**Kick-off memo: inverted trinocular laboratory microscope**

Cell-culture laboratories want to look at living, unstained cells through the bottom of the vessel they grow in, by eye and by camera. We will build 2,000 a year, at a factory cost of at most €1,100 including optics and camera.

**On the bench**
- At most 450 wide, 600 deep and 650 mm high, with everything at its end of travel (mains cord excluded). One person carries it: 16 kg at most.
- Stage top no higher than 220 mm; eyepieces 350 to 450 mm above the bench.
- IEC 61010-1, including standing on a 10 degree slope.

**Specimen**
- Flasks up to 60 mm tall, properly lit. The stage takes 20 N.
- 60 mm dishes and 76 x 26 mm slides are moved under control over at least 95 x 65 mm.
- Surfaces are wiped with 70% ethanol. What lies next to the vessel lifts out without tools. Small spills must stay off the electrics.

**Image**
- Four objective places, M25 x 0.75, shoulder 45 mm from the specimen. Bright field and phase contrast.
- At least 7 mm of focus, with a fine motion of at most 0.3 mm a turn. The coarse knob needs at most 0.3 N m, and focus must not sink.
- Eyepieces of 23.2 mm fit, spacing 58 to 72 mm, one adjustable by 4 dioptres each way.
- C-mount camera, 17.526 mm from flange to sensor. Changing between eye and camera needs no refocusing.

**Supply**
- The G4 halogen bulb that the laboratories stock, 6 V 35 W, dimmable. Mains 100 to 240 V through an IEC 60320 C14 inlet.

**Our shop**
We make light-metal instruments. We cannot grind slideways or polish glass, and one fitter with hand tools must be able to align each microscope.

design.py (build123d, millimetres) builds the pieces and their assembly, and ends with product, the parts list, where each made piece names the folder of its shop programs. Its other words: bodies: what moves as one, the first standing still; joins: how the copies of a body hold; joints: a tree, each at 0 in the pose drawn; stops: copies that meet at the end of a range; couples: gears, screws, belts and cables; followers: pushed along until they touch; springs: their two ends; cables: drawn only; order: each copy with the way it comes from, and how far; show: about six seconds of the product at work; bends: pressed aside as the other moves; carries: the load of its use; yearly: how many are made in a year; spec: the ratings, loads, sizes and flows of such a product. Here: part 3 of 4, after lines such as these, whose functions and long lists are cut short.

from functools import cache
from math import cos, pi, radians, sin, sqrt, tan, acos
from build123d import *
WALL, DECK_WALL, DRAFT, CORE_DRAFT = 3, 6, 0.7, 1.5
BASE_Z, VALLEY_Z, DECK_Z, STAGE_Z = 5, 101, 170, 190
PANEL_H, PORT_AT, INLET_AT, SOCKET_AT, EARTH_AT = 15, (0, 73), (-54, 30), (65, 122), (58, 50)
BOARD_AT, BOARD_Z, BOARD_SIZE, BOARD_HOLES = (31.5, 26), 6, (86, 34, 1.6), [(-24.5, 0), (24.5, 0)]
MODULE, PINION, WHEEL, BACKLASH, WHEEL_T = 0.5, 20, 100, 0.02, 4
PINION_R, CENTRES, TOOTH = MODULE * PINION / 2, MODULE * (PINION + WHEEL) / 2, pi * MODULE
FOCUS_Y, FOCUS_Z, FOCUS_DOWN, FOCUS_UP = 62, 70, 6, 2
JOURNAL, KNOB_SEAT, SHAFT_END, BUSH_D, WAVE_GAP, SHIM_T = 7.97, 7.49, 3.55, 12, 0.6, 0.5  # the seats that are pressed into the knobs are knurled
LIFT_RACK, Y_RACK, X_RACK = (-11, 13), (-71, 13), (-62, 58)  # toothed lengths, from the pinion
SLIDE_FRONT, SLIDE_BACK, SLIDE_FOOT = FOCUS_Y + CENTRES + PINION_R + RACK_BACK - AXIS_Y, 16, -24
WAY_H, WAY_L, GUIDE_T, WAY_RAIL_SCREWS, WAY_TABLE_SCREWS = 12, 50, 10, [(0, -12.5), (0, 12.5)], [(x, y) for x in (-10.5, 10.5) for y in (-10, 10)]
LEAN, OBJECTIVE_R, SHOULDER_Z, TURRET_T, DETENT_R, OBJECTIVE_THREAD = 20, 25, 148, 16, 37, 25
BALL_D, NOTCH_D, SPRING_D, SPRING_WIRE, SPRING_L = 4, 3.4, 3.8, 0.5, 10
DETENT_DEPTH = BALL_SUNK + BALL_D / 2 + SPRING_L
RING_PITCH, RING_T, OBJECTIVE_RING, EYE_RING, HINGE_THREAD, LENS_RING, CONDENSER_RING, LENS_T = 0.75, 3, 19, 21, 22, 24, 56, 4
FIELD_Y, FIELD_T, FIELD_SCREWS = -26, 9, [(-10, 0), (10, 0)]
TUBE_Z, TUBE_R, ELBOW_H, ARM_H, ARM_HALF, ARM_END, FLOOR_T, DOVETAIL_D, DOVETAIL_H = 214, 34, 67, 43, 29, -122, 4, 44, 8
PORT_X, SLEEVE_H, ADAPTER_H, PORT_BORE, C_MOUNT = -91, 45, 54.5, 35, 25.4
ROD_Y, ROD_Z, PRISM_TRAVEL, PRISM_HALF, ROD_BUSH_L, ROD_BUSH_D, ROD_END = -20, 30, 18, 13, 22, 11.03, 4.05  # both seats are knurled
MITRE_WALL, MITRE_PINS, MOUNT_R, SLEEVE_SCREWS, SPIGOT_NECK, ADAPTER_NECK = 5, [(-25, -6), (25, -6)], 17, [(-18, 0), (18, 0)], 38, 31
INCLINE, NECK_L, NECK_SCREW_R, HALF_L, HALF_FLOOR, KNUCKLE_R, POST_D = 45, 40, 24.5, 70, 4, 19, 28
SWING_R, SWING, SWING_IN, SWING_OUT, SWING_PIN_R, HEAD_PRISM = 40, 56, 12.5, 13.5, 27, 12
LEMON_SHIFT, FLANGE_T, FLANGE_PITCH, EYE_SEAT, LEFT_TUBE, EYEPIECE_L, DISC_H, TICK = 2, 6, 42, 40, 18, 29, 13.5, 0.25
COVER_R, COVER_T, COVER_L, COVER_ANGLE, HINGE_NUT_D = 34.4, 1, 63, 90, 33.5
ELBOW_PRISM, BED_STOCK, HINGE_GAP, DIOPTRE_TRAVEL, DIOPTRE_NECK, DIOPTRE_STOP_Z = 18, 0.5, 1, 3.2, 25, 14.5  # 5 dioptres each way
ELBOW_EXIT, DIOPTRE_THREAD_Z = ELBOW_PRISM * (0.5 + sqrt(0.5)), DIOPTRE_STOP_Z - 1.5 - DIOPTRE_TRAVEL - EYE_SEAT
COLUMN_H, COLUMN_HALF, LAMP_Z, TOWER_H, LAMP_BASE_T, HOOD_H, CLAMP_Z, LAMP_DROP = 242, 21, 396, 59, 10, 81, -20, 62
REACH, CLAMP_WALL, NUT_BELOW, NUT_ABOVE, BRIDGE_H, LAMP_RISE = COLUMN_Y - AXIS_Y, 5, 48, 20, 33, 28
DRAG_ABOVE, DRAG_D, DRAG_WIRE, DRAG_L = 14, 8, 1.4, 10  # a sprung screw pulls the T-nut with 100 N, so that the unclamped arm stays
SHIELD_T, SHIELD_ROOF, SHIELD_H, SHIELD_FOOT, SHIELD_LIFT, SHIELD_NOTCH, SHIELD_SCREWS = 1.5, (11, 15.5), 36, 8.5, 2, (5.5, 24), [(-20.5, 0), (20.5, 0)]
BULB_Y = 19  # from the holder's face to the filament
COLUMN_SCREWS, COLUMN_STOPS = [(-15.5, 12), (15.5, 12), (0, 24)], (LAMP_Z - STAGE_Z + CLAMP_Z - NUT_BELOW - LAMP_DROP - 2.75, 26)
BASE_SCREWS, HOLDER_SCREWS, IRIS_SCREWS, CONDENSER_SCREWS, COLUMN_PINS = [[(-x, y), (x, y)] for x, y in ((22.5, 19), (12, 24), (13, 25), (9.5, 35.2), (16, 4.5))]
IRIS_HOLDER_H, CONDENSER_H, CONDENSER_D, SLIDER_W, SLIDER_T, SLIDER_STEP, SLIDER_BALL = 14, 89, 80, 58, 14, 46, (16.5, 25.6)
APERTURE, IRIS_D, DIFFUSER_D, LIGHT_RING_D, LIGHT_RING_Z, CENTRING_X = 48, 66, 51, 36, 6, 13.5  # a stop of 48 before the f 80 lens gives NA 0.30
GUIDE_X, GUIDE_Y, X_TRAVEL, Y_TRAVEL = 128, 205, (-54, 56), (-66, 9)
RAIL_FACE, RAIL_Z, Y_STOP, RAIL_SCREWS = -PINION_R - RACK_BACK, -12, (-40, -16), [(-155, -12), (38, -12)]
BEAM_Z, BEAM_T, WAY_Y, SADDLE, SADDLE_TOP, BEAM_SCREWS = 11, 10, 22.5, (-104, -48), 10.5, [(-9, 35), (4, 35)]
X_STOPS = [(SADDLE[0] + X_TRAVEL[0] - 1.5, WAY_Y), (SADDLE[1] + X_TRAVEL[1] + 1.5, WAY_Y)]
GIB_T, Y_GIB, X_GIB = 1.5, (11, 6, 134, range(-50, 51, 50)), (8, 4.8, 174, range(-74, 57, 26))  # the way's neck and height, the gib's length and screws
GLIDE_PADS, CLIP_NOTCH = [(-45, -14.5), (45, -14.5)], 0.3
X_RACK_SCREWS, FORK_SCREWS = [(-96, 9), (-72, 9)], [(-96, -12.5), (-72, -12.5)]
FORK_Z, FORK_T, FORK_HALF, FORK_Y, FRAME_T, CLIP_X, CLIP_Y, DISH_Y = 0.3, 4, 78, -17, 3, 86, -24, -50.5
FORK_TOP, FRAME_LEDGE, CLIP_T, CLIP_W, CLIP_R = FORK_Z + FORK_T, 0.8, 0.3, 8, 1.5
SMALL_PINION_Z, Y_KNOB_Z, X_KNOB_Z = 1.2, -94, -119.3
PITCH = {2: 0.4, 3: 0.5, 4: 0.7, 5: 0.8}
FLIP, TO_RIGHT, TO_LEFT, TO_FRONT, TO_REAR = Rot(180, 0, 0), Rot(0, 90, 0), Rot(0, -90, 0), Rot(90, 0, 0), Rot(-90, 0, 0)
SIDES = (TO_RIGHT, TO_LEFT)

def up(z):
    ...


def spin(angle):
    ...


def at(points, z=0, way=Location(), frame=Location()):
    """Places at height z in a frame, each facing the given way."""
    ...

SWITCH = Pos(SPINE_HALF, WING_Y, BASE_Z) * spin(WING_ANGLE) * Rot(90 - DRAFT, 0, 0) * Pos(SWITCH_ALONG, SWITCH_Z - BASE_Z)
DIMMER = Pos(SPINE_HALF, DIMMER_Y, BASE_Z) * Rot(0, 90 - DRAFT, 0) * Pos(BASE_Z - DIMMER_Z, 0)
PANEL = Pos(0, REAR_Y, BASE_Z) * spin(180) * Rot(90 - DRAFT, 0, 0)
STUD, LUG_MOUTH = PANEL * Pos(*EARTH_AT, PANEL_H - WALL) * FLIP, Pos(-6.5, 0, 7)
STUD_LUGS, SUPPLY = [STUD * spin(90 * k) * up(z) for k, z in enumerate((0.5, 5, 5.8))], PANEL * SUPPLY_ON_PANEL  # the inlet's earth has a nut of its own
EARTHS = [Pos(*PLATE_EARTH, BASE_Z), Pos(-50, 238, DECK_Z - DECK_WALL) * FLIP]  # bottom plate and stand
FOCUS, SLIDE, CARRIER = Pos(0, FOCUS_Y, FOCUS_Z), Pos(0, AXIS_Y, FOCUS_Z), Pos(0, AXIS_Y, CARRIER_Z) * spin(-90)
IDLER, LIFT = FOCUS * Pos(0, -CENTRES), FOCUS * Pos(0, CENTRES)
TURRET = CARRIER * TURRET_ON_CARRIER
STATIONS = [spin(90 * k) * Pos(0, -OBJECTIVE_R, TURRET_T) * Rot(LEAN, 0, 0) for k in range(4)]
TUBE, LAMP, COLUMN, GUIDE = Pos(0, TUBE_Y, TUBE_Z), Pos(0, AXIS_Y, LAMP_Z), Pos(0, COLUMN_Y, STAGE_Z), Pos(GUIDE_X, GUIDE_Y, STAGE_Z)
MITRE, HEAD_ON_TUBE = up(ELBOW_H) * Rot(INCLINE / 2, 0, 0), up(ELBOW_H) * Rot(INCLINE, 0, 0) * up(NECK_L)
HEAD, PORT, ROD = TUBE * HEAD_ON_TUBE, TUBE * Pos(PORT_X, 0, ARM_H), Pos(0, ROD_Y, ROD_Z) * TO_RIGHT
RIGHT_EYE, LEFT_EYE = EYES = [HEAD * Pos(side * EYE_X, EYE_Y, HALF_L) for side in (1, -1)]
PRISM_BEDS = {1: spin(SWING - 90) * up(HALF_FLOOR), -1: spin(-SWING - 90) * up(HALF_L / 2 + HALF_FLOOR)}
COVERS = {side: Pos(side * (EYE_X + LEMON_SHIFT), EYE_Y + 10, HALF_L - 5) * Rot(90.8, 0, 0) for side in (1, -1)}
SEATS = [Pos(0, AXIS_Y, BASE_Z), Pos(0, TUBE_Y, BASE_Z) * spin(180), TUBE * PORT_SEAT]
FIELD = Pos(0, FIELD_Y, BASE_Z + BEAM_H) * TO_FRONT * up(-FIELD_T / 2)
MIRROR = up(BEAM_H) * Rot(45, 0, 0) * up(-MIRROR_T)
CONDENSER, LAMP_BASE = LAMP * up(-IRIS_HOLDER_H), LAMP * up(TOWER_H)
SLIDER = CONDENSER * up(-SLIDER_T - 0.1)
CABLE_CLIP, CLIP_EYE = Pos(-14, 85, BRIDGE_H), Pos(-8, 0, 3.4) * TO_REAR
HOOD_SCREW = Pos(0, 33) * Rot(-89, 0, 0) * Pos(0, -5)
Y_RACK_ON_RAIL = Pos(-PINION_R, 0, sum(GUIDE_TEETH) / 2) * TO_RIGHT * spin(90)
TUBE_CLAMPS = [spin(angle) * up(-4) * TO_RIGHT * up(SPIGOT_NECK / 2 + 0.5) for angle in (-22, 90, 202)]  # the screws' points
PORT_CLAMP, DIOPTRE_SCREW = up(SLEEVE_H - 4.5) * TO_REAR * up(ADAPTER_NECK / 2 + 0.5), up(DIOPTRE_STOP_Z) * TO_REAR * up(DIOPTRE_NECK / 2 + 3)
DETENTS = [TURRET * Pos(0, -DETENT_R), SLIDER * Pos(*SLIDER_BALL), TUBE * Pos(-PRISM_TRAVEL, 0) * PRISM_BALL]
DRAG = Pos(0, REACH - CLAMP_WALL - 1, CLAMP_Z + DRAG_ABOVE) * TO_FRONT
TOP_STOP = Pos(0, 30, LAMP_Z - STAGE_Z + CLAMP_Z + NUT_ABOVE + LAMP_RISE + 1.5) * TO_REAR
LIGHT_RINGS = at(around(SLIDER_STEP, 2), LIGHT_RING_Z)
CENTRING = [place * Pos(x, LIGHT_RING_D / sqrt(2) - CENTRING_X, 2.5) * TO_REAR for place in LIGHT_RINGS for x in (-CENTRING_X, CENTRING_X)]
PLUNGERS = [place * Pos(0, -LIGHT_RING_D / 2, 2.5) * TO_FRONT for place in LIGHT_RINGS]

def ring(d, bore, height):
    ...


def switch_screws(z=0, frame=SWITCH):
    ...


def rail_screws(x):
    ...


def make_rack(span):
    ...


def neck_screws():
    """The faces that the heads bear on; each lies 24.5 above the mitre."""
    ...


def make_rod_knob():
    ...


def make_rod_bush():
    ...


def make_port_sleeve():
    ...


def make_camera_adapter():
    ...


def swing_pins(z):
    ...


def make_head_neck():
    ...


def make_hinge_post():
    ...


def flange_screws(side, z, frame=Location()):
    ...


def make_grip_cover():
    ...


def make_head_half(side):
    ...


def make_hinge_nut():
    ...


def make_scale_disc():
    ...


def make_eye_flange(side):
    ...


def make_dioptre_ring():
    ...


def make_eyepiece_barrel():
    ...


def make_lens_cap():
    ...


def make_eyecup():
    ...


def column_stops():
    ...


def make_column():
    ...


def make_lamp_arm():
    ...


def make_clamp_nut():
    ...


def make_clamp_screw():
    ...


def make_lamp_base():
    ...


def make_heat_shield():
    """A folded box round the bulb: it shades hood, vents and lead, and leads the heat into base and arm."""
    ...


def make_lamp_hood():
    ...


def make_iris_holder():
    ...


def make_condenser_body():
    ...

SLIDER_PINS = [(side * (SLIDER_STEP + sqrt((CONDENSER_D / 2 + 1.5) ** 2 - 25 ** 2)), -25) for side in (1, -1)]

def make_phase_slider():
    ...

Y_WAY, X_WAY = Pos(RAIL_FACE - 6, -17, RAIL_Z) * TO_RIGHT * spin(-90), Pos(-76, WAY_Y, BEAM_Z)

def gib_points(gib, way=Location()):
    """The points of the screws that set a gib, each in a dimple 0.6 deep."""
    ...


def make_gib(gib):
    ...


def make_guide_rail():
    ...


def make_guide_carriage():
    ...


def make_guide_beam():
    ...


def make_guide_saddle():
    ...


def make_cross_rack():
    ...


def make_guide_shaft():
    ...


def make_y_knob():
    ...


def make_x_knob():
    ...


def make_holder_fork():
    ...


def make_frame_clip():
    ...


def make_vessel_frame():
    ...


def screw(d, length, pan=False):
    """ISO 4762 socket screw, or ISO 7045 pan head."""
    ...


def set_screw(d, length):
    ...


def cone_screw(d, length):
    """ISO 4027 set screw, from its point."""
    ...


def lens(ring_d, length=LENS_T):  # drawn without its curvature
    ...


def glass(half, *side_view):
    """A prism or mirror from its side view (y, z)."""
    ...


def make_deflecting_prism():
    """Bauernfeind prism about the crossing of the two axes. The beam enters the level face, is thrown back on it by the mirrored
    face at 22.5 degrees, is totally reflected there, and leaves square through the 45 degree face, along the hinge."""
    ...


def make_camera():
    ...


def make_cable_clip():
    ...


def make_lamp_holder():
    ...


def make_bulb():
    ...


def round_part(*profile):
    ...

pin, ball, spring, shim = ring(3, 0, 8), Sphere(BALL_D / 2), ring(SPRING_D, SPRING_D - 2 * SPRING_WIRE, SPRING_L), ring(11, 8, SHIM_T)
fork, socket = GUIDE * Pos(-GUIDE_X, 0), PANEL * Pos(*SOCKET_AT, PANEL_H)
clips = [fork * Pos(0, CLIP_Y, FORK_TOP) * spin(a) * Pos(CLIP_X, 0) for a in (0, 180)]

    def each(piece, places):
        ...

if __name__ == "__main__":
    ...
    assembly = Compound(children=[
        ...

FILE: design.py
        TUBE * ROD * up(PRISM_HALF) * make_rod_bush(),  # Rod bush-1
        TUBE * ROD * up(PRISM_HALF + ROD_BUSH_L) * make_rod_knob(),  # Rod knob-1
        PORT * make_port_sleeve(),  # Port sleeve-1
        *each(screw(3, 8), at(SLEEVE_SCREWS, -WALL, FLIP, PORT)),  # Sleeve screw
        PORT * up(SLEEVE_H) * make_camera_adapter(),  # Camera adapter-1
        PORT * up(SLEEVE_H + ADAPTER_H) * make_camera(),  # Camera-1
        PORT * up(SLEEVE_H + ADAPTER_H) * round_part((C_MOUNT, 0), (33, 0), (33, 4), (37, 4), (37, 10), (C_MOUNT, 10)),  # Camera mount-1
        HEAD * make_head_neck(),  # Head neck-1
        *each(screw(3, 30, True), [HEAD * s for s in neck_screws()]),  # Neck screw
        *each(pin, at(MITRE_PINS, -4.5, frame=TUBE * MITRE)),  # Neck pin
        TUBE * up(ELBOW_H) * make_deflecting_prism(),  # Deflecting prism-1
        HEAD * make_hinge_post(),  # Hinge post-1
        *each(pin, [HEAD * s for s in swing_pins(-6.1)]),  # Swing pin
        HEAD * make_head_half(1),  # Right half-1
        HEAD * make_head_half(-1),  # Left half-1
        *each(make_grip_cover(), [HEAD * place for place in COVERS.values()]),  # Grip cover
        HEAD * PRISM_BEDS[1] * spin(-90) * glass(6, (-6, 0), (33.5, 0), (33.5, HEAD_PRISM), (-6, HEAD_PRISM)),  # Splitter prism-1
        HEAD * PRISM_BEDS[-1] * spin(-90) * glass(6, (-6, 0), (22, 0), (22, HEAD_PRISM), (6, HEAD_PRISM)),  # Turning prism-1
        *each(glass(6, (-6, 0), (6, 0), (6, HEAD_PRISM)), [HEAD * bed * Pos(SWING_R, 0) * spin(-90) for bed in PRISM_BEDS.values()]),  # Eye prism
        HEAD * up(HALF_L) * ring(HINGE_NUT_D, 28.5, HINGE_GAP),  # Hinge wave washer-1
        HEAD * up(HALF_L + HINGE_GAP) * make_hinge_nut(),  # Hinge nut-1
        HEAD * up(HALF_L) * make_scale_disc(),  # Scale disc-1
        RIGHT_EYE * make_eye_flange(1),  # Right flange-1
        LEFT_EYE * make_eye_flange(-1),  # Left flange-1
        *each(screw(3, 10, True), flange_screws(1, FLANGE_T - 2.4, RIGHT_EYE) + flange_screws(-1, FLANGE_T - 2.4, LEFT_EYE)),  # Flange screw
        LEFT_EYE * up(EYE_SEAT) * make_dioptre_ring(),  # Dioptre ring-1
        LEFT_EYE * DIOPTRE_SCREW * set_screw(3, 3),  # Dioptre screw-1
        RIGHT_EYE * up(EYE_SEAT) * make_eyepiece_barrel(),  # Right eyepiece-1
        LEFT_EYE * up(EYE_SEAT) * make_eyepiece_barrel(),  # Left eyepiece-1
        *each(lens(EYE_RING, EYEPIECE_L - 4.5), [eye * up(EYE_SEAT) for eye in EYES]),  # Eye lens
        RIGHT_EYE * up(EYE_SEAT + EYEPIECE_L) * make_lens_cap(),  # Right lens cap-1
        LEFT_EYE * up(EYE_SEAT + EYEPIECE_L) * make_lens_cap(),  # Left lens cap-1
        RIGHT_EYE * up(EYE_SEAT + EYEPIECE_L) * make_eyecup(),  # Eyecup-1
        COLUMN * make_column(),  # Column-1
        *each(screw(4, 20), at(COLUMN_SCREWS, -9, FLIP, COLUMN)),  # Column screw
        *each(screw(3, 6), [COLUMN * s for s in column_stops()]),  # Column stop screw
        COLUMN * TOP_STOP * screw(3, 25),  # Top stop screw-1
        *each(pin, at(COLUMN_PINS, -4.5, frame=COLUMN)),  # Column pin
        LAMP * make_lamp_arm(),  # Lamp arm-1
        LAMP * CABLE_CLIP * make_cable_clip(),  # Cable clip-1
        LAMP * CABLE_CLIP * up(2) * screw(3, 5, True),  # Cable clip screw-1
        LAMP * Pos(0, REACH + 3, CLAMP_Z) * TO_FRONT * make_clamp_nut(),  # Clamp nut-1
        LAMP * Pos(0, REACH - CLAMP_WALL, CLAMP_Z) * TO_FRONT * make_clamp_screw(),  # Clamp screw-1
        LAMP * DRAG * ring(DRAG_D, DRAG_D - 2 * DRAG_WIRE, DRAG_L),  # Drag spring-1
        LAMP * DRAG * up(DRAG_L) * ring(9, 4.3, 0.8),  # Drag washer-1
        LAMP * DRAG * up(DRAG_L + 0.8) * screw(4, 25),  # Drag screw-1
        LAMP_BASE * make_lamp_base(),  # Lamp base-1
        *each(screw(3, 16), at(BASE_SCREWS, LAMP_BASE_T, frame=LAMP_BASE)),  # Base screw
        LAMP_BASE * up(LAMP_BASE_T) * make_lamp_holder(),  # Lamp holder-1
        *each(screw(3, 8), at(HOLDER_SCREWS, LAMP_BASE_T + 2, frame=LAMP_BASE)),  # Holder screw
        LAMP_BASE * Pos(0, BULB_Y, LAMP_BASE_T + 20) * TO_FRONT * make_bulb(),  # Bulb-1
        LAMP_BASE * up(LAMP_BASE_T) * make_heat_shield(),  # Heat shield-1
        *each(screw(3, 8, True), at(SHIELD_SCREWS, LAMP_BASE_T + SHIELD_T, frame=LAMP_BASE)),  # Shield screw
        LAMP_BASE * make_lamp_hood(),  # Lamp hood-1
        LAMP_BASE * HOOD_SCREW * screw(3, 8, True),  # Hood screw-1
        CONDENSER * make_iris_holder(),  # Iris holder-1
        *each(screw(3, 10), at(IRIS_SCREWS, 4, frame=LAMP)),  # Iris holder screw
        CONDENSER * up(6) * ring(DIFFUSER_D - 0.1, 0, 2),  # Diffuser-1
        CONDENSER * round_part((APERTURE, 0.5), (IRIS_D - 4, 0.5), (IRIS_D - 4, 4), (IRIS_D, 4), (IRIS_D, 6), (APERTURE, 6)),  # Iris-1
        CONDENSER * up(1.5) * (ring(IRIS_D - 0.5, IRIS_D - 3.9, 2.5) + Pos(0, -41, 1.25) * Box(3, 19, 2)),  # Iris lever-1
        CONDENSER * make_condenser_body(),  # Condenser body-1
        *each(screw(3, 16), at(CONDENSER_SCREWS, -5, frame=LAMP)),  # Condenser screw
        SLIDER * make_phase_slider(),  # Phase slider-1
        *each(ring(LIGHT_RING_D, 0, 5), [SLIDER * place for place in LIGHT_RINGS]),  # Light ring
        *each(cone_screw(3, 10), [SLIDER * place for place in CENTRING]),  # Centring screw
        *each(round_part((0, 0), (1.5, 0), (1.5, 1.5), (3, 1.5), (3, 10.5), (0, 10.5)), [SLIDER * place for place in PLUNGERS]),  # Ring plunger
        *each(pin, at(SLIDER_PINS, -3, frame=SLIDER)),  # Slider pin
        GUIDE * make_guide_rail(),  # Guide rail-1
        *each(screw(3, 16), [GUIDE * s for s in rail_screws(RAIL_FACE - 3.2)]),  # Rail screw
        GUIDE * Y_RACK_ON_RAIL * make_rack(Y_RACK),  # Rail rack-1
        GUIDE * make_guide_carriage(),  # Guide carriage-1
        GUIDE * Pos(RAIL_FACE - 1.6, *Y_STOP) * TO_RIGHT * ring(3, 0, 20),  # Carriage pin-1
        GUIDE * make_guide_beam(),  # Guide beam-1
        GUIDE * Y_WAY * make_gib(Y_GIB),  # Carriage gib-1
        GUIDE * X_WAY * make_gib(X_GIB),  # Beam gib-1
        *each(cone_screw(3, 5), gib_points(Y_GIB, GUIDE * Y_WAY)),  # Carriage gib screw
        *each(cone_screw(3, 10), gib_points(X_GIB, GUIDE * X_WAY)),  # Beam gib screw
        *each(screw(3, 12), at(BEAM_SCREWS, BEAM_Z + BEAM_T - 3.5, frame=GUIDE)),  # Beam screw
        *each(pin, at(X_STOPS, BEAM_Z + BEAM_T - 8, frame=GUIDE)),  # Beam pin
        GUIDE * make_guide_saddle(),  # Guide saddle-1
        GUIDE * up(SADDLE_TOP) * make_cross_rack(),  # Cross rack-1
        *each(screw(3, 6), at(X_RACK_SCREWS, FORK_TOP + 3.7, FLIP, GUIDE) + at(FORK_SCREWS, SADDLE_TOP - 3.7, frame=GUIDE)),  # Saddle screw
        GUIDE * make_guide_shaft(),  # Guide shaft-1
        GUIDE * up(Y_KNOB_Z) * make_y_knob(),  # Y knob-1
        GUIDE * up(X_KNOB_Z) * make_x_knob(),  # X knob-1
        *each(set_screw(3, 6), [GUIDE * up(z) * TO_REAR * up(d / 2 + 6) for z, d in ((Y_KNOB_Z - 8, 14), (X_KNOB_Z - 10, SHAFT_END))]),  # Knob set screw
        GUIDE * up(X_KNOB_Z) * ring(9, 4.3, 0.8),  # Knob washer-1
        GUIDE * up(-0.2) * ring(9, 4.3, 0.8),  # Nylon washer-1
        GUIDE * up(SMALL_PINION_Z - WAVE_GAP) * ring(9, 4.3, WAVE_GAP),  # Guide wave washer-1
        fork * make_holder_fork(),  # Holder fork-1
        *each(ring(8, 0, 0.25), at(GLIDE_PADS, FORK_Z, FLIP, fork)),  # Glide pad
        *each(make_frame_clip(), clips),  # Frame clip
        *each(screw(3, 4, True), [clip * up(CLIP_T) for clip in clips]),  # Clip screw
        fork * Pos(0, DISH_Y, FORK_TOP - FRAME_T) * make_vessel_frame(),  # Vessel frame-1
        fork * Pos(0, DISH_Y, FORK_TOP - FRAME_T + FRAME_LEDGE) * round_part((0, 0), (54.5, 0), (54.5, 14), (52.5, 14), (52.5, 1), (0, 1)),  # Dish-1
    ])

WHITE, BLACK, ANODISED, PLASTIC = "#ecebe4 paint", "#16161a paint", "#1b1b20 anodised", "#16161a plastic"
CAST, BAR, BRASS, STEEL = "aluminium A380", "aluminium 6061-T6", "brass C360", "free-cutting steel 11SMnPb30"
MADE = {
    (CAST, WHITE): "Stand, Tube housing, Right half, Left half, Lamp arm",
    (CAST, "#23252f paint"): "Rear panel",
    (CAST, BLACK): "Right flange, Left flange",
    (BAR, WHITE): "Nosepiece carrier, Tube mount, Port sleeve, Head neck, Scale disc",
    (BAR, ANODISED): "Stage, Stage insert, Mirror seat, Field lens holder, Focus slide, Focus guide, Dust plug, Objective ring, Lens ring, Condenser ring, Prism slide, Rod bush, Rod knob, Right eyepiece, Right lens cap, "
                     "Lamp base, Iris holder, Condenser body, Phase slider, Guide rail, Guide carriage, Y knob, X knob, Holder fork, Vessel frame",
    (BAR, "aluminium"): "Right cheek, Left cheek, Guide beam",
    (BAR, "#8a5426 anodised"): "Dioptre ring, Left lens cap",
    (BAR, "#3a2c22 anodised"): "Left eyepiece",
    (BAR, "chrome"): "Camera adapter",
    ("aluminium 6063-T6", ANODISED): "Column",
    (BRASS, "brass"): "Focus rack, Rail rack, Gear wheel, Coarse wheel, Lift wheel, Focus bush, Bearing spacer, Prism way, Clamp nut, Hinge post, Hinge nut, Carriage gib, Beam gib",
    (BRASS, "chrome"): "Objective barrel, Tube spigot, Clamp screw",
    (BRASS, BLACK): "Turret, Guide saddle",
    (STEEL, "blackened steel"): "Idler pinion, Coarse shaft, Turret pivot",
    ("stainless steel 303", "blackened steel"): "Guide shaft, Cross rack",
    ("steel C45", "blackened steel"): "Lift pinion, Inner shaft",
    ("stainless steel 303", "stainless steel"): "Prism rod, Small pinion",
    ("aluminium 1050-H14", "aluminium"): "Heat shield",
    ("stainless spring steel 301", "stainless steel"): "Frame clip",
    ("spring steel", "steel"): "Detent spring, Drag spring",
    ("steel DC01", "zinc steel"): "Bottom plate, Tube floor",
    ("ABS", PLASTIC): "Coarse knob, Fine knob, Dimmer knob",
    ("ABS", "#e4e1d2 plastic"): "Grip cover",
    ("PPS-GF40", "#22252e plastic"): "Lamp hood",
    ("rubber EPDM", "black rubber"): "Eyecup",
    ("FR4", "green plastic"): "Dimmer board",
}
STANDARD = {
    "ISO7045 M2x6": "Switch screw", "ISO7045 M3x4": "Clip screw", "ISO7045 M3x5": "Cable clip screw", "ISO7045 M3x6": "Socket screw, Field screw, Stand earth screw", "ISO7045 M3x10": "Flange screw, Seat screw", "ISO7045 M3x16": "Board screw",
    "ISO7045 M3x8": "Plate screw, Earth screw, Supply screw, Panel screw, Floor screw, Hood screw, Shield screw", "ISO7045 M3x30": "Neck screw",
    "ISO4762 M3x6": "Column stop screw, Saddle screw, Prism way screw", "ISO4762 M3x8": "Rack screw, Spigot screw, Sleeve screw, Holder screw, Way rail screw", "ISO4762 M3x10": "Cheek screw, Gearbox screw, Iris holder screw",
    "ISO4762 M3x12": "Beam screw", "ISO4762 M3x16": "Carrier screw, Mount screw, Base screw, Rail screw, Condenser screw, Way table screw", "ISO4762 M3x25": "Top stop screw",
    "ISO4762 M4x16": "Stage screw", "ISO4762 M4x20": "Column screw", "ISO4762 M4x25": "Pivot screw, Drag screw",
    "ISO4026 M3x3": "Pinion set screw", "ISO4026 M3x6": "Knob set screw, Wheel set screw, Bush set screw", "ISO4026 M4x5": "Collar set screw", "ISO4026 M5x6": "Detent screw",
    "ISO4032 M3": "Board nut, Plate nut", "ISO4032 M4": "Earth nut", "ISO7089 M4": "Drag washer", "NYLON M4": "Nylon washer",
    "ISO2338 3x8": "Swing pin, Slider pin, Beam pin, Plate pin, Neck pin, Column pin", "ISO2338 3x20": "Carriage pin", "ISO2338 5x55": "Gear axle", "BALL 4": "Detent ball, Seat ball", "FOOT 12x3": "Foot",
    "BEARING 688": "Bearing inner ring, Bearing outer ring",
}

OPTICS = {
    "Mirror": "front-surface mirror 22 x 27 x 3", "Port prism": "beam-splitter cube 20, 20/80", "Deflecting prism": "Bauernfeind prism 18, 45 degrees, its back aluminised",
    "Splitter prism": "beam-splitter cube 12, 50/50, on a glass block", "Turning prism": "right-angle prism 12 on a glass block", "Eye prism": "right-angle mirror prism 12, aluminised",
    "Lens group 10x": "mounted objective lens 10x/0.22", "Lens group 20x": "mounted objective lens 20x/0.30", "Lens group 40x": "mounted objective lens 40x/0.50",
    "Tube lens": "achromatic lens f 155", "Field lens": "plano-convex lens f 250", "Relay lens": "achromatic lens f 123", "Compensating block": "plane-parallel glass block 16 x 20 x 20",
    "Collector lens": "heat-absorbing collector lens f 60", "Diffuser": "frosted lens 51, f 110", "Condenser lens": "aspheric condenser lens 55, f 80",
    "Eye lens": "mounted eyepiece lens 10x/18", "Light ring": "mounted phase annulus 36 x 5",
}
UNITS = {  # name: (what is bought, finish, grams)
    "Power supply": ("enclosed power supply 100-240 V to 6.5 V 45 W", PLASTIC, 180), "Mains inlet": ("snap-in mains inlet IEC 60320 C14 with two fuses T 800 mA", PLASTIC, 25),
    "Earth stud": ("earth stud M4 with 4 mm socket", "nickel", 4), "Lamp socket": ("two-pole panel socket 6 V 10 A", PLASTIC, 6), "Lamp plug": ("two-pole plug 6 V 10 A", PLASTIC, 8),
    "Lock washer": ("serrated lock washer DIN 6798 A 3.2", "zinc steel", 0.05), "Earth lug": ("angled ring terminal M3, 1.5 mm2", "tin", 0.6),
    "Stud washer": ("serrated lock washer DIN 6798 A 4.3", "zinc steel", 0.1), "Stud lug": ("angled ring terminal M4, 1.5 mm2", "tin", 0.8), "Cable clip": ("nylon P-clip 4.4", PLASTIC, 0.4),
    "Mains switch": ("rocker switch 250 V 6 A", PLASTIC, 8), "Rocker": ("rocker switch 250 V 6 A", "#0c7a3c plastic", 1),
    "Potentiometer": ("potentiometer 10k, 6 mm knurled shaft", "zinc steel", 8), "Potentiometer shaft": ("potentiometer 10k, 6 mm knurled shaft", "aluminium", 2),
    "Potentiometer nut": ("panel nut M7 x 0.75", "zinc steel", 1), "Thrust washer": ("shim washer 8 x 11 x 0.5", "steel", 0.2),
    "Hinge wave washer": ("wave spring washer 28.5 x 33.5 x 0.4, 2.5 free, 60 N/mm", "steel", 1), "Focus wave washer": ("wave spring washer 8.4 x 16, 1.3 free, 25 N/mm", "steel", 0.3),
    "Guide wave washer": ("wave spring washer 4.3 x 9, 1.2 free, 25 N/mm", "steel", 0.1), "Tolerance ring": ("tolerance ring 8 x 9.5 x 8, slips at 1.1 N m", "stainless steel", 0.4),
    "Knob washer": ("PTFE washer 4.3 x 9 x 0.8", "white plastic", 0.08), "Camera": ("C-mount microscope camera with USB socket, 5 V 2 W", WHITE, 350),
    "Camera mount": ("C-mount microscope camera with USB socket, 5 V 2 W", BLACK, 15), "Lamp holder": ("ceramic lamp holder G4", "white ceramic", 10), "Bulb": ("halogen bulb G4 6 V 35 W", "clear", 2),
    "Iris": ("iris diaphragm 2.5 to 48", "blackened steel", 35), "Iris lever": ("iris diaphragm 2.5 to 48", "blackened steel", 7), "Dish": ("Petri dish 60", "clear", 5),
    "Way table": ("preloaded crossed-roller slide 30 x 12 x 50", "stainless steel", 85), "Way rail": ("preloaded crossed-roller slide 30 x 12 x 50", "stainless steel", 35),
    "Clutch collar": ("set collar DIN 705 A 8", "steel", 9), "Clutch washer": ("shim washer 8 x 11 x 0.5", "steel", 0.2), "Coarse washer": ("PTFE washer 8.1 x 11 x 0.5", "white plastic", 0.05),
    "Fine spacer": ("nylon spacer 4.2 x 8 x 6", "white plastic", 0.25), "Fine wave washer": ("wave spring washer 4.3 x 9, 1.2 free, 25 N/mm", "steel", 0.1),
    "Pivot washer": ("shim washer 8 x 10.5 x 0.5", "steel", 0.15), "Pivot wave washer": ("wave spring washer 8.1 x 10.5, 1.2 free, 50 N/mm", "steel", 0.1), "Turret cap": ("ribbed LDPE hole plug 13", PLASTIC, 0.35),
    "Clamp set screw": ("cone-point set screw ISO 4027 M4 x 8", "stainless steel", 0.6), "Carriage gib screw": ("cone-point set screw ISO 4027 M3 x 5", "stainless steel", 0.2),
    "Beam gib screw": ("cone-point set screw ISO 4027 M3 x 10", "stainless steel", 0.45), "Centring screw": ("cone-point set screw ISO 4027 M3 x 10", "blackened steel", 0.45),
    "Dioptre screw": ("nylon-tipped set screw M3 x 3", "blackened steel", 0.1), "Ring plunger": ("spring plunger M3 x 9, 4 N", "blackened steel", 0.4),
    "Glide pad": ("self-adhesive PTFE glide pad 8 x 0.25", "white plastic", 0.03),
}
PIECES = {name: {"folder": name.lower().replace(" ", "_"), "material": material, "finish": finish} for (material, finish), names in MADE.items() for name in names.split(", ")}
PIECES |= {name: {"bought": kind} for kind, names in STANDARD.items() for name in names.split(", ")}
PIECES |= {name: {"bought": kind, "finish": "clear", "material": "glass"} for name, kind in OPTICS.items()}
PIECES |= {name: {"bought": kind, "finish": finish, "grams": grams} for name, (kind, finish, grams) in UNITS.items()}
PIECES["Dish"] |= {"prop": True, "material": "PS"}
for name in ("Frame clip", "Hinge wave washer", "Focus wave washer", "Fine wave washer", "Pivot wave washer", "Guide wave washer"):  # the washers are drawn flat, without their waves
    PIECES[name]["flexible"] = True


def point(place, *offset):
    return list((place * Pos(*offset or (0, 0, 0))).position)


def way(place):
    return list(place.z_axis.direction)


def thread(name, male, d, pitch, z0, z1, places=(Location(),)):
    PIECES[name].setdefault("threads", []).extend({"male": male, "d": d, "pitch": pitch, "from": point(p, 0, 0, z0), "to": point(p, 0, 0, z1)} for p in places)


thread("Way table", False, 3, 0.5, 0, -8, at(WAY_TABLE_SCREWS, WAY_H))
thread("Clutch collar", False, 4, 0.7, 8, 4, [up(4) * TO_RIGHT])
for name, d, z0, z1 in (("Clamp set screw", 4, 2, 8), ("Carriage gib screw", 3, 1.5, 5), ("Beam gib screw", 3, 1.5, 10), ("Centring screw", 3, 1.5, 10), ("Ring plunger", 3, 1.5, 10.5), ("Dioptre screw", 3, -3, 0)):
    thread(name, True, d, PITCH[d], z1, z0)
thread("Mains switch", False, 2, 0.4, 0, -3, switch_screws(-WALL, Location()))
thread("Earth stud", True, 4, 0.7, 0, -15)
thread("Potentiometer", True, 7, 0.75, -WALL, 5)
thread("Potentiometer nut", False, 7, 0.75, 0, 2)
thread("Camera mount", False, C_MOUNT, 0.794, 0, 6)
thread("Camera adapter", True, C_MOUNT, 0.794, 1.3, 4, [up(ADAPTER_H)])
thread("Turret", False, OBJECTIVE_THREAD, 0.75, 0, -5.7, STATIONS)
thread("Objective barrel", True, OBJECTIVE_THREAD, 0.75, -1.3, -4.5)
thread("Dust plug", True, OBJECTIVE_THREAD, 0.75, -1.3, -4.5)
thread("Objective barrel", False, OBJECTIVE_RING, RING_PITCH, -4.5, 0)
for name, d in (("Objective ring", OBJECTIVE_RING), ("Lens ring", LENS_RING), ("Condenser ring", CONDENSER_RING)):
    thread(name, True, d, RING_PITCH, 0, RING_T)
for name, d, z in (("Focus slide", LENS_RING, SLIDE_FOOT), ("Tube mount", LENS_RING, STAGE_Z - TUBE_Z), ("Lamp base", LENS_RING, LAMP_BASE_T - 4),
                   ("Field lens holder", LENS_RING, FIELD_T - 4), ("Condenser body", CONDENSER_RING, -CONDENSER_H)):
    thread(name, False, d, RING_PITCH, z, z + 4)
for hand in ("Right", "Left"):
    PIECES[hand + " eyepiece"]["folder"], PIECES[hand + " lens cap"]["folder"] = "eyepiece", "lens_cap"
    thread(hand + " eyepiece", False, EYE_RING, RING_PITCH, EYEPIECE_L, EYEPIECE_L - 6)
    thread(hand + " lens cap", True, EYE_RING, RING_PITCH, -1.3, -4.5)
thread("Hinge post", False, HINGE_THREAD, RING_PITCH, 0, -8, [up(HALF_L + HINGE_GAP)])
thread("Hinge nut", True, HINGE_THREAD, RING_PITCH, -1.3, -6)
thread("Left flange", False, 27, 1, LEFT_TUBE, 0)
thread("Dioptre ring", True, 27, 1, 0, -11, [up(DIOPTRE_THREAD_Z)])
thread("Prism slide", False, 3, 0.5, PRISM_HALF, PRISM_HALF - 8, [ROD])
thread("Prism rod", True, 3, 0.5, -1.1, -6)
thread("Clamp nut", False, 5, 0.8, 0, -6)
thread("Clamp screw", True, 5, 0.8, -3.4, -14)


def copies(text):
    """"Foot 1-4, Stage" names Foot-1 to Foot-4 and Stage-1."""
    names = []
    for item in text.split(", "):
        name, _, span = item.rpartition(" ") if item[-1].isdigit() else (item, "", "1")
        names += [f"{name}-{k}" for k in range(int(span[0]), int(span[-1]) + 1)]
    return names


def joint(name, kind, on, place, span=None, **more):
    """A joint along or about a place's Z; it moves the body of the same name."""
    return {"name": name, "type": kind, "on": on, "moves": name, "at": point(place), "axis": way(place), **({"range": list(span)} if span else {}), **more}


def put(text, side=Location(), travel=40, **more):
    """One step for each part of the text, all from the side that a place's Z points to."""
    return [{"put": [part] if part[0] == "@" else copies(part), **(more if "path" in more else {"from": way(side), "travel": travel, **more})} for part in text.split("; ")]


def group(name, *steps):
    return [{"group": name, "steps": sum(steps, [])}]


def lead(d, finish, *places, on_lamp=0):
    """A cable that leaves the first place along its Z, passes the others along theirs, and enters the last against it."""
    places = [*places[:-1], places[-1] * FLIP]
    return {"d": d, "finish": finish, "through": [["lamp" if k < on_lamp else "frame", point(p), way(p)] for k, p in enumerate(places)]}


def act(name, joint_name, span, grip, place, by, curve, source="worked"):
    return {"act": name, "joint": joint_name, "from": span[0], "to": span[1], "grip": grip + "-1", "at": point(place), "hold": "Stand-1", "by": by, "curve": curve, "source": source}


RATIO, MM_A_DEGREE = PINION / WHEEL, pi * PINION_R / 180
COARSE_RANGE = [-FOCUS_UP / MM_A_DEGREE / RATIO, FOCUS_DOWN / MM_A_DEGREE / RATIO]
INSIDE_PANEL, SUPPLY_PINS = PANEL * up(PANEL_H), at([(x, 25.5) for x in (-31, -23, 24, 31)], 16, TO_REAR, SUPPLY)
INLET_PINS = at([(-12, 7), (-12, -7), (-16, 0)], -22, FLIP, INSIDE_PANEL * Pos(*INLET_AT))
BOARD_TERMINALS = {"supply": [(-14, 10), (-9, 10)], "lamp": [(9, 10), (14, 10)], "knob": [(-24.5, -12), (-22, -12), (-19.5, -12)]}
ON_BOARD = {name: at(spots, BOARD_SIZE[2], frame=PANEL * Pos(*BOARD_AT, BOARD_Z) * FLIP) for name, spots in BOARD_TERMINALS.items()}
CLAMP = LAMP * Pos(0, REACH, CLAMP_Z) * TO_FRONT
DISH = Pos(0, GUIDE_Y + DISH_Y, STAGE_Z + 2)

product = {
    "name": "Inverted trinocular laboratory microscope",
    "yearly": 2000,
    "pieces": PIECES,
    "bodies": {name: copies(text) for name, text in {
        "frame": "Stand", "switch": "Rocker", "dimmer": "Potentiometer shaft, Dimmer knob",
        "coarse": "Coarse shaft, Coarse knob, Coarse wheel, Wheel set screw", "left coarse": "Coarse shaft 2, Coarse knob 2",
        "fine": "Inner shaft, Fine knob 1-2, Small pinion, Pinion set screw, Fine spacer 1-2, Fine wave washer 1-2",
        "idler": "Idler pinion, Clutch washer, Focus wave washer, Clutch collar, Collar set screw", "clutch": "Gear wheel", "lift": "Lift pinion, Tolerance ring 1-2, Lift wheel 1-2",
        "focus": "Focus slide, Focus rack, Rack screw 1-2, Tube lens, Lens ring, Nosepiece carrier, Carrier screw 1-2, Turret pivot, Bearing inner ring 1-2, Pivot washer, Pivot wave washer, Pivot screw, "
                 "Detent spring, Way rail, Way rail screw 1-2",
        "turret": "Turret, Bearing outer ring 1-2, Bearing spacer, Turret cap, Objective barrel 1-3, Lens group 10x, Lens group 20x, Lens group 40x, Objective ring 1-3, Dust plug", "turret ball": "Detent ball",
        "prism": "Prism slide, Port prism, Compensating block, Prism rod, Rod knob, Detent spring 3, Detent screw", "prism ball": "Detent ball 3",
        "right half": "Right half, Grip cover, Splitter prism, Eye prism, Right flange, Flange screw 1-2", "left half": "Left half, Scale disc, Grip cover 2, Turning prism, Eye prism 2, Left flange, Flange screw 3-4, Dioptre screw",
        "dioptre": "Dioptre ring", "right eyepiece": "Right eyepiece, Eye lens, Right lens cap, Eyecup", "left eyepiece": "Left eyepiece, Eye lens 2, Left lens cap",
        "lamp": "Lamp arm, Cable clip, Cable clip screw, Clamp nut, Lamp base, Base screw 1-2, Collector lens, Lens ring 3, Lamp holder, Holder screw 1-2, Bulb, Lamp hood, Hood screw, Iris holder, Iris, "
                "Condenser body, Condenser screw 1-2, Condenser lens, Condenser ring, Detent spring 2, Heat shield, Shield screw 1-2, Iris holder screw 1-2, Diffuser, Drag spring, Drag washer, Drag screw",
        "clamp": "Clamp screw", "iris": "Iris lever", "slider": "Phase slider, Light ring 1-2, Centring screw 1-4, Ring plunger 1-2, Slider pin 1-2", "slider ball": "Detent ball 2",
        "guide y": "Guide carriage, Carriage pin, Guide beam, Beam screw 1-2, Beam pin 1-2, Nylon washer, Guide wave washer, Carriage gib, Carriage gib screw 1-3, Beam gib, Beam gib screw 1-6",
        "y knob": "Guide shaft, Y knob, Knob set screw", "x knob": "Inner shaft 2, Small pinion 2, Pinion set screw 2, X knob, Knob set screw 2, Knob washer",
        "guide x": "Guide saddle, Cross rack, Saddle screw 1-4, Holder fork, Glide pad 1-2, Frame clip 1-2, Clip screw 1-2", "vessel frame": "Vessel frame", "dish": "Dish"}.items()},
    # hinge nut, prism rod and the set screws of knobs, gears, gibs, detent and dioptre ring also have thread-locker
    "joins": [[*copies(pair), kind] for kind, pairs in {
        "press": "Dimmer knob, Potentiometer shaft; Gear axle 1, Right cheek; Gear axle 2, Right cheek; Gear axle 1, Left cheek; Gear axle 2, Left cheek; "
                 # the rings are corrugated springs that slip at 1.1 N m
                 "Tolerance ring 1, Lift pinion; Tolerance ring 2, Lift pinion; Lift wheel 1, Tolerance ring 1; Lift wheel 2, Tolerance ring 2; "
                 "Plate pin, Stand; Plate pin 2, Stand; Neck pin, Tube housing; Neck pin 2, Tube housing; Column pin, Stage; Column pin 2, Stage; Turret cap, Turret; Coarse knob, Coarse shaft; "
                 "Coarse knob 2, Coarse shaft 2; Fine knob, Inner shaft; Fine knob 2, Inner shaft; Bearing outer ring, Turret; Bearing outer ring 2, Turret; Rod bush, Tube housing; Rod knob, Prism rod; "
                 "Hinge post, Head neck; Swing pin, Head neck; Swing pin 2, Head neck; Slider pin, Phase slider; Slider pin 2, Phase slider; Carriage pin, Guide carriage; "
                 "Beam pin, Guide beam; Beam pin 2, Guide beam; "
                 # the eyecup is stretched on, bulb and plug sit in spring contacts, and all three pull off by hand
                 "Eyecup, Right eyepiece; Bulb, Lamp holder; Lamp plug, Lamp socket",
        "glue": "Mirror, Mirror seat; Mirror 2, Mirror seat 2; Mirror 3, Mirror seat 3; Port prism, Prism slide; Deflecting prism, Head neck; Splitter prism, Right half; Eye prism, Right half; "
                "Compensating block, Prism slide; Turning prism, Left half; Eye prism 2, Left half; Glide pad, Holder fork; Glide pad 2, Holder fork; Diffuser, Iris holder; Iris, Iris holder; "
                "Scale disc, Left half; Grip cover, Right half; Grip cover 2, Left half; Foot, Bottom plate; Foot 2, Bottom plate; Foot 3, Bottom plate; Foot 4, Bottom plate",
        "snap": "Mains inlet, Rear panel", "rests": "Stage insert, Stage"}.items() for pair in pairs.split("; ")],
    # tube, camera, objectives and lamp hood are fixed here; they come off, and the camera turns, once unscrewed
    "joints": [
        joint("switch", "hinge", "frame", SWITCH * up(-1) * TO_REAR, (0, 18), holds_by=copies("Mains switch, Rocker")),
        joint("dimmer", "hinge", "frame", DIMMER, (-135, 135), holds_by=copies("Potentiometer, Potentiometer shaft")),
        joint("coarse", "hinge", "frame", FOCUS * TO_RIGHT, COARSE_RANGE, holds_by=copies("Fine spacer, Coarse knob")),
        joint("left coarse", "hinge", "frame", FOCUS * TO_RIGHT), joint("fine", "hinge", "frame", FOCUS * TO_RIGHT),
        joint("idler", "hinge", "frame", IDLER * TO_RIGHT), joint("lift", "hinge", "frame", LIFT * TO_RIGHT),
        joint("clutch", "hinge", "idler", IDLER * TO_RIGHT, holds_by=copies("Focus wave washer, Gear wheel")),
        joint("focus", "slide", "frame", SLIDE * Pos(0, SLIDE_BACK), (-FOCUS_DOWN, FOCUS_UP)),
        joint("turret", "hinge", "focus", TURRET, holds_by=copies("Detent ball, Turret")),
        joint("turret ball", "slide", "focus", DETENTS[0], (-1, 0)),
        joint("prism", "slide", "frame", TUBE * ROD, (0, PRISM_TRAVEL), holds_by=copies("Detent ball 3, Prism way")),
        joint("prism ball", "slide", "prism", DETENTS[2], (-1, 0)),
        joint("right half", "hinge", "frame", HEAD, (-SWING_IN, SWING_OUT), holds_by=copies("Head neck, Right half")),  # pressed by the hinge wave washer
        joint("left half", "hinge", "frame", HEAD * FLIP, (-SWING_IN, SWING_OUT), holds_by=copies("Hinge wave washer, Left half")),
        joint("dioptre", "screw", "left half", LEFT_EYE, (-360 * DIOPTRE_TRAVEL, 360 * DIOPTRE_TRAVEL), pitch=1, holds_by=copies("Dioptre screw, Dioptre ring")),
        joint("right eyepiece", "slide", "right half", RIGHT_EYE, (0, 25), loose=True), joint("left eyepiece", "slide", "dioptre", LEFT_EYE, (0, 25), loose=True),
        joint("lamp", "slide", "frame", COLUMN, (-LAMP_DROP, LAMP_RISE), after={"clamp": 180}, holds_by=copies("Clamp nut, Column")),
        joint("clamp", "screw", "lamp", CLAMP, (0, 2880), pitch=0.8, comes_out=True),
        joint("iris", "hinge", "lamp", CONDENSER, (-30, 30), holds_by=copies("Iris, Iris lever")),
        joint("slider", "slide", "lamp", SLIDER * TO_RIGHT, (-SLIDER_STEP, SLIDER_STEP), holds_by=copies("Detent ball 2, Phase slider")),
        joint("slider ball", "slide", "lamp", DETENTS[1], (-1, 0)),
        joint("guide y", "slide", "frame", GUIDE * TO_REAR, Y_TRAVEL), joint("guide x", "slide", "guide y", GUIDE * TO_RIGHT, X_TRAVEL),
        joint("y knob", "hinge", "guide y", GUIDE, [t / MM_A_DEGREE for t in Y_TRAVEL], holds_by=copies("Guide shaft, Guide carriage")),  # pressed by the guide wave washer
        joint("x knob", "hinge", "guide y", GUIDE * FLIP, [t / MM_A_DEGREE for t in X_TRAVEL], holds_by=copies("Guide wave washer, Small pinion 2")),
        joint("vessel frame", "slide", "guide x", DISH * TO_FRONT, (0, 18), comes_out=True, holds_by=copies("Frame clip, Vessel frame")),
        joint("dish", "slide", "vessel frame", DISH, (0, 20), comes_out=True),
    ],
    "stops": [{"joint": name, "at": value, "between": copies(pair)} for name, value, pair in (
        ("focus", -FOCUS_DOWN, "Nosepiece carrier, Stand"), ("focus", FOCUS_UP, "Focus slide, Stand"), ("prism", 0, "Rod knob, Rod bush"), ("prism", PRISM_TRAVEL, "Prism slide, Rod bush"),
        *[(half.lower(), value, f"{half}, Swing pin {k}") for k, half in ((1, "Right half"), (2, "Left half")) for value in (-SWING_IN, SWING_OUT)],
        ("vessel frame", 0, "Vessel frame, Holder fork"), ("dish", 0, "Dish, Vessel frame"), ("clamp", 0, "Clamp screw, Lamp arm"),
        ("dioptre", -360 * DIOPTRE_TRAVEL, "Dioptre ring, Left flange"), ("dioptre", 360 * DIOPTRE_TRAVEL, "Dioptre ring, Dioptre screw"),
        ("lamp", -LAMP_DROP, "Clamp nut, Column stop screw"), ("lamp", LAMP_RISE, "Clamp nut, Top stop screw"),
        ("slider", -SLIDER_STEP, "Slider pin, Condenser body"), ("slider", SLIDER_STEP, "Slider pin 2, Condenser body"),
        *[("guide y", value, "Carriage pin, Guide rail") for value in Y_TRAVEL], *[("guide x", value, f"Guide saddle, Beam pin {k + 1}") for k, value in enumerate(X_TRAVEL)])],
    # the train is listed as the fine knob drives it; when a coarse knob is turned, the clutch slips instead of driving the fine shaft
    "couples": [{"follows": follows, "drive": drive, "ratio": ratio, "between": copies(pair)} for follows, drive, ratio, pair in (
        ("lift", "coarse", -RATIO, "Lift wheel 1, Coarse shaft"), ("left coarse", "lift", -1 / RATIO, "Coarse shaft 2, Lift wheel 2"),
        ("focus", "lift", MM_A_DEGREE, "Focus rack, Lift pinion"), ("idler", "coarse", -1 / RATIO, "Idler pinion, Coarse wheel"),
        ("fine", "clutch", -1 / RATIO, "Small pinion, Gear wheel"), ("fine", "idler", -1 / RATIO, "Small pinion, Gear wheel"),
        ("guide y", "y knob", MM_A_DEGREE, "Rail rack, Guide shaft"), ("guide x", "x knob", MM_A_DEGREE, "Cross rack, Small pinion 2"))],
    "followers": [{"joint": name, "between": copies(pair), "toward": 1} for name, pair in (
        ("turret ball", "Detent ball, Turret"), ("slider ball", "Detent ball 2, Phase slider"), ("prism ball", "Detent ball 3, Prism way"))],
    "bends": [copies(f"Frame clip {k}, Vessel frame") for k in (1, 2)],
    "springs": [{"copy": f"Detent spring-{k}", "from": [seat, point(place, 0, 0, -DETENT_DEPTH)], "to": [body, point(place, 0, 0, SPRING_L - DETENT_DEPTH)]}
                for k, seat, body, place in zip((1, 2, 3), ("focus", "lamp", "prism"), ("turret ball", "slider ball", "prism ball"), DETENTS)]
               + [{"copy": "Drag spring-1", "from": ["lamp", point(LAMP * DRAG)], "to": ["lamp", point(LAMP * DRAG, 0, 0, DRAG_L)]}],
    "cables": [  # the lamp's two-core lead is drawn as one; the plug-in mains cord and the camera's USB lead are left off
        lead(2, "brown plastic", INLET_PINS[0], SWITCH * Pos(4, 0, -16) * FLIP),
        lead(2, "brown plastic", SWITCH * Pos(-4, 0, -16) * FLIP, SUPPLY_PINS[0]),
        lead(2, "blue plastic", INLET_PINS[1], Pos(45, 238, 42) * TO_LEFT, SUPPLY_PINS[1]),
        lead(2, "green plastic", INLET_PINS[2], Pos(40, 248, 56) * TO_LEFT, Pos(-36, 248, 56) * TO_LEFT, STUD_LUGS[0] * LUG_MOUTH),
        lead(2, "green plastic", STUD_LUGS[2] * LUG_MOUTH, Pos(-60, 240, 50) * TO_FRONT, EARTHS[0] * up(0.4) * LUG_MOUTH),
        lead(2, "green plastic", STUD_LUGS[1] * LUG_MOUTH, Pos(-61, 240, 85), EARTHS[1] * up(0.4) * LUG_MOUTH),
        *[lead(2.4, colour, start, Pos(start.position.X, 238, 40) * FLIP, end) for colour, start, end in zip(("red plastic", "black plastic"), SUPPLY_PINS[2:], ON_BOARD["supply"])],
        *[lead(2.4, colour, start, Pos(-52 - x, 243, 80), INSIDE_PANEL * Pos(SOCKET_AT[0] + x, SOCKET_AT[1], -14) * FLIP) for colour, x, start in zip(("red plastic", "black plastic"), (-3, 3), ON_BOARD["lamp"])],
        *[lead(1.2, "grey plastic", DIMMER * Pos(5, 2 * x, -13) * FLIP, Pos(20 + x, 0, 40) * TO_REAR, Pos(20 + x, 165, 40) * TO_REAR, end) for x, end in zip((2, 0, -2), ON_BOARD["knob"])],
        lead(4.5, "black rubber", LAMP_BASE * Pos(-7, BULB_Y + 4, 16) * TO_LEFT, LAMP_BASE * Pos(-13, 34, 16) * TO_REAR, LAMP * CABLE_CLIP * CLIP_EYE, LAMP * Pos(-34, 175, 25) * FLIP, Pos(-76, 300, 245) * Rot(0, -142, 0),
             Pos(-146, 300, 140) * FLIP, Pos(-143, 300, 68) * Rot(0, 155, 0), Pos(-85, 310, 18) * Rot(0, 110, 0), INSIDE_PANEL * Pos(SOCKET_AT[0], SOCKET_AT[1] - 9, 9) * TO_FRONT, on_lamp=4),
    ],
    "order": sum([
        put("Stand"), put("Plate pin 1-2; Lock washer 2; Earth lug 2; Stand earth screw", FLIP, 170),
        group("lift gear", put("Lift pinion"), put("Tolerance ring; Lift wheel", TO_RIGHT), put("Tolerance ring 2; Lift wheel 2", TO_LEFT)),
        group("idler gear", put("Idler pinion"), put("Clutch washer; Gear wheel; Focus wave washer; Clutch collar", TO_LEFT), put("Collar set screw", FLIP)),
        group("slide", put("Focus slide"), put("Focus rack; Rack screw 1-2", TO_FRONT), put("Tube lens; Lens ring", FLIP), put("Way table, Way rail; Way rail screw 1-2; Focus guide; Way table screw 1-4", TO_REAR)),
        group("gearbox", put("Right cheek; Gear axle 1-2; @lift gear; @idler gear", TO_LEFT, 70), put("@slide", TO_REAR, 70), put("Left cheek; Cheek screw 3-4", TO_LEFT, 70), put("Cheek screw 1-2", TO_RIGHT)),
        *[group(f"coarse {k}", put(f"Coarse shaft {k}; Thrust washer {k}; Focus bush {k}; Coarse washer {k}; Coarse knob {k}", side, 50)) for k, side in enumerate(SIDES, 1)],
        group("fine", put("Inner shaft; Fine spacer 2; Fine wave washer 2; Fine knob 2", TO_LEFT)),
        put("@gearbox", FLIP, 110), put("Gearbox screw 1-4"),
        put("Coarse wheel", turn={"at": point(IDLER, 0, PINION_R, -0.5), "axis": [-1, 0, 0], "angle": 12}, path=[[0, 1.1, -0.3], [0, 0, -100]]),  # rolled in along the idler
        put("@coarse 1", TO_RIGHT, 50), put("@coarse 2", TO_LEFT, 50), put("Small pinion", path=[[0, 2, 0], [0, 0, -100]]),
        put("@fine", TO_LEFT, 140), put("Bush set screw 1-2, Pinion set screw", FLIP, 80), put("Wheel set screw", Rot(180 + 180 / WHEEL, 0, 0), 80), put("Fine spacer; Fine wave washer; Fine knob", TO_RIGHT, 50),
        group("turret", put("Turret; Bearing inner ring 2, Bearing outer ring 2; Bearing spacer; Bearing inner ring, Bearing outer ring", TURRET * FLIP)),
        put("Nosepiece carrier; Carrier screw 1-2"), put("Detent spring; Detent ball; Pivot washer; @turret; Pivot wave washer; Turret pivot; Pivot screw; Turret cap", TURRET),
        *[group(power, put(f"Objective barrel {k + 1}; Lens group {power}; Objective ring {k + 1}", TURRET * STATIONS[k] * FLIP)) + put("@" + power, TURRET * STATIONS[k]) for k, power in enumerate(("10x", "20x", "40x"))],
        put("Dust plug", TURRET * STATIONS[3]),
        put("Potentiometer, Potentiometer shaft", path=[list(DIMMER.z_axis.direction * -24), [0, 0, -90]]), put("Potentiometer nut; Dimmer knob", DIMMER),
        put("Mains switch, Rocker", path=[list(SWITCH.z_axis.direction * -12), [0, 50, 0]]), put("Switch screw 1-2", SWITCH),
        *[group(f"mirror {k + 1}", put(f"Mirror seat {k + 1}; Mirror {k + 1}", seat * MIRROR)) for k, seat in enumerate(SEATS)],
        group("field", put("Field lens holder; Field lens; Lens ring 4", FIELD)),
        group("bottom", put("Bottom plate; Seat ball 1-2; @mirror 1; @mirror 2; @field"), put("Seat screw 1-6, Field screw 1-2, Earth screw, Foot 1-4", FLIP), put("Lock washer; Earth lug; Plate nut")), put("@bottom; Plate screw 1-6", FLIP),
        group("panel", put("Rear panel; Mains inlet, Earth stud, Lamp socket; Socket screw 1-2, Board screw 1-2", PANEL),
              put("Stud washer; Stud lug 1; Stud washer 2; Earth nut; Stud lug 2; Stud lug 3; Stud washer 3; Earth nut 2; Dimmer board; Board nut 1-2; Power supply; Supply screw 1-2", PANEL * FLIP)),
        put("@panel; Panel screw 1-4; Lamp plug", PANEL),
        group("stage", put("Stage; Column pin 1-2; Column"), put("Column screw 1-3", FLIP), put("Column stop screw 1-2", TO_FRONT), put("Guide rail; Rail screw 1-2; Rail rack; Rack screw 3-4", TO_RIGHT)),
        put("@stage; Stage screw 1-3; Stage insert"),
        put("Guide carriage; Carriage gib", TO_FRONT, 225), put("Carriage gib screw 1-3", FLIP), put("Carriage pin", TO_RIGHT), put("Guide shaft; Y knob", FLIP), put("Knob set screw", TO_REAR),
        group("x shaft", put("Inner shaft 2; Small pinion 2"), put("Pinion set screw 2", TO_RIGHT)),
        put("Nylon washer; Guide wave washer; @x shaft", travel=160), put("Knob washer; X knob", FLIP, 20), put("Knob set screw 2", TO_REAR),
        group("saddle", put("Guide saddle; Cross rack"), put("Saddle screw 1-2; Holder fork; Glide pad 1-2", FLIP), put("Saddle screw 3-4; Vessel frame; Frame clip 1-2; Clip screw 1-2")),
        group("beam", put("Guide beam"), put("Beam gib; @saddle", TO_RIGHT, 240), put("Beam gib screw 1-6", TO_REAR), put("Beam pin 1-2")), put("@beam; Beam screw 1-2; Dish"),
        group("slider", put("Phase slider; Light ring 1-2"), put("Centring screw 1-4", TO_REAR), put("Ring plunger 1-2", TO_FRONT)),
        group("iris", put("Iris holder"), put("Diffuser; Iris, Iris lever", FLIP)),
        group("condenser", put("Condenser body"), put("Condenser lens; Condenser ring", FLIP), put("Detent spring 2; Detent ball 2; @slider; @iris; Condenser screw 1-2"), put("Slider pin 1-2", FLIP)),
        group("lamp", put("Lamp arm; Cable clip; Cable clip screw"), put("Clamp nut", TO_REAR), put("Drag spring; Drag washer; Drag screw; Clamp screw", TO_FRONT, 50), put("@condenser", FLIP),
              put("Iris holder screw 1-2; Lamp base; Base screw 1-2; Collector lens; Lens ring 3; Lamp holder; Holder screw 1-2", travel=90),
              put("Bulb", TO_FRONT), put("Heat shield; Shield screw 1-2; Lamp hood", travel=60), put("Hood screw", HOOD_SCREW)),
        put("@lamp", travel=150), put("Top stop screw", TO_REAR),
        group("mount", put("Tube mount"), put("Relay lens; Lens ring 2", FLIP)), put("@mount; Mount screw 1-3"),
        group("floor", put("Tube floor; Seat ball 3; @mirror 3; Prism way; Prism way screw 1-2"), put("Prism slide", TO_RIGHT, 70),
              put("Port prism; Compensating block; Detent ball 3; Detent spring 3; Detent screw"), put("Seat screw 7-9; Tube spigot; Spigot screw 1-3", FLIP)),
        group("neck", put("Head neck; Hinge post, Swing pin 1-2", HEAD), put("Deflecting prism", HEAD * FLIP)),
        group("tube", put("Tube housing; Port sleeve"), put("Sleeve screw 1-2; @floor; Floor screw 1-5", FLIP, 60), put("Rod bush; Prism rod; Rod knob", TO_RIGHT, 70),
              put("Neck pin 1-2; @neck", MITRE), put("Neck screw 1-3", HEAD, 80),
              *[put(half, HEAD, 80) + put(prism, path=[list(HEAD.z_axis.direction * 0.7), list((HEAD * PRISM_BEDS[side]).x_axis.direction * 22), list(HEAD.z_axis.direction * 80)])
                for side, half, prism in ((1, "Right half", "Splitter prism"), (-1, "Left half", "Turning prism"))],
              put("Eye prism 1-2; Right flange, Left flange; Flange screw 1-4; Hinge wave washer; Hinge nut; Scale disc; Dioptre ring", HEAD, 80), put("Dioptre screw", HEAD * TO_REAR, 15), put("Grip cover 1-2", HEAD * TO_FRONT, 15)),
        put("@tube"), *[put(f"Clamp set screw {k}", place) for k, place in enumerate(TUBE_CLAMPS, 1)],
        group("right eye", put("Right eyepiece; Eye lens; Right lens cap; Eyecup", HEAD)), group("left eye", put("Left eyepiece; Eye lens 2; Left lens cap", HEAD)), put("@right eye; @left eye", HEAD),
        group("camera", put("Camera adapter"), put("Camera, Camera mount")), put("@camera"), put("Clamp set screw 4", TO_REAR),
    ], []),
    "show": [
        {"move": {"switch": 18, "dimmer": 100}, "seconds": 0.5}, {"light": True, "seconds": 0.4},
        {"move": {"clamp": 180, "turret": 90}, "seconds": 1}, {"move": {"lamp": -45, "right half": 10, "left half": 10}, "seconds": 1},
        {"move": {"clamp": 0, "y knob": -330, "x knob": 200, "slider": SLIDER_STEP}, "seconds": 1.5}, {"move": {"coarse": 260, "x knob": 0, "prism": PRISM_TRAVEL}, "seconds": 1.6},
    ],
    "carries": [{"on": ["Stage-1"], "newtons": 20}],
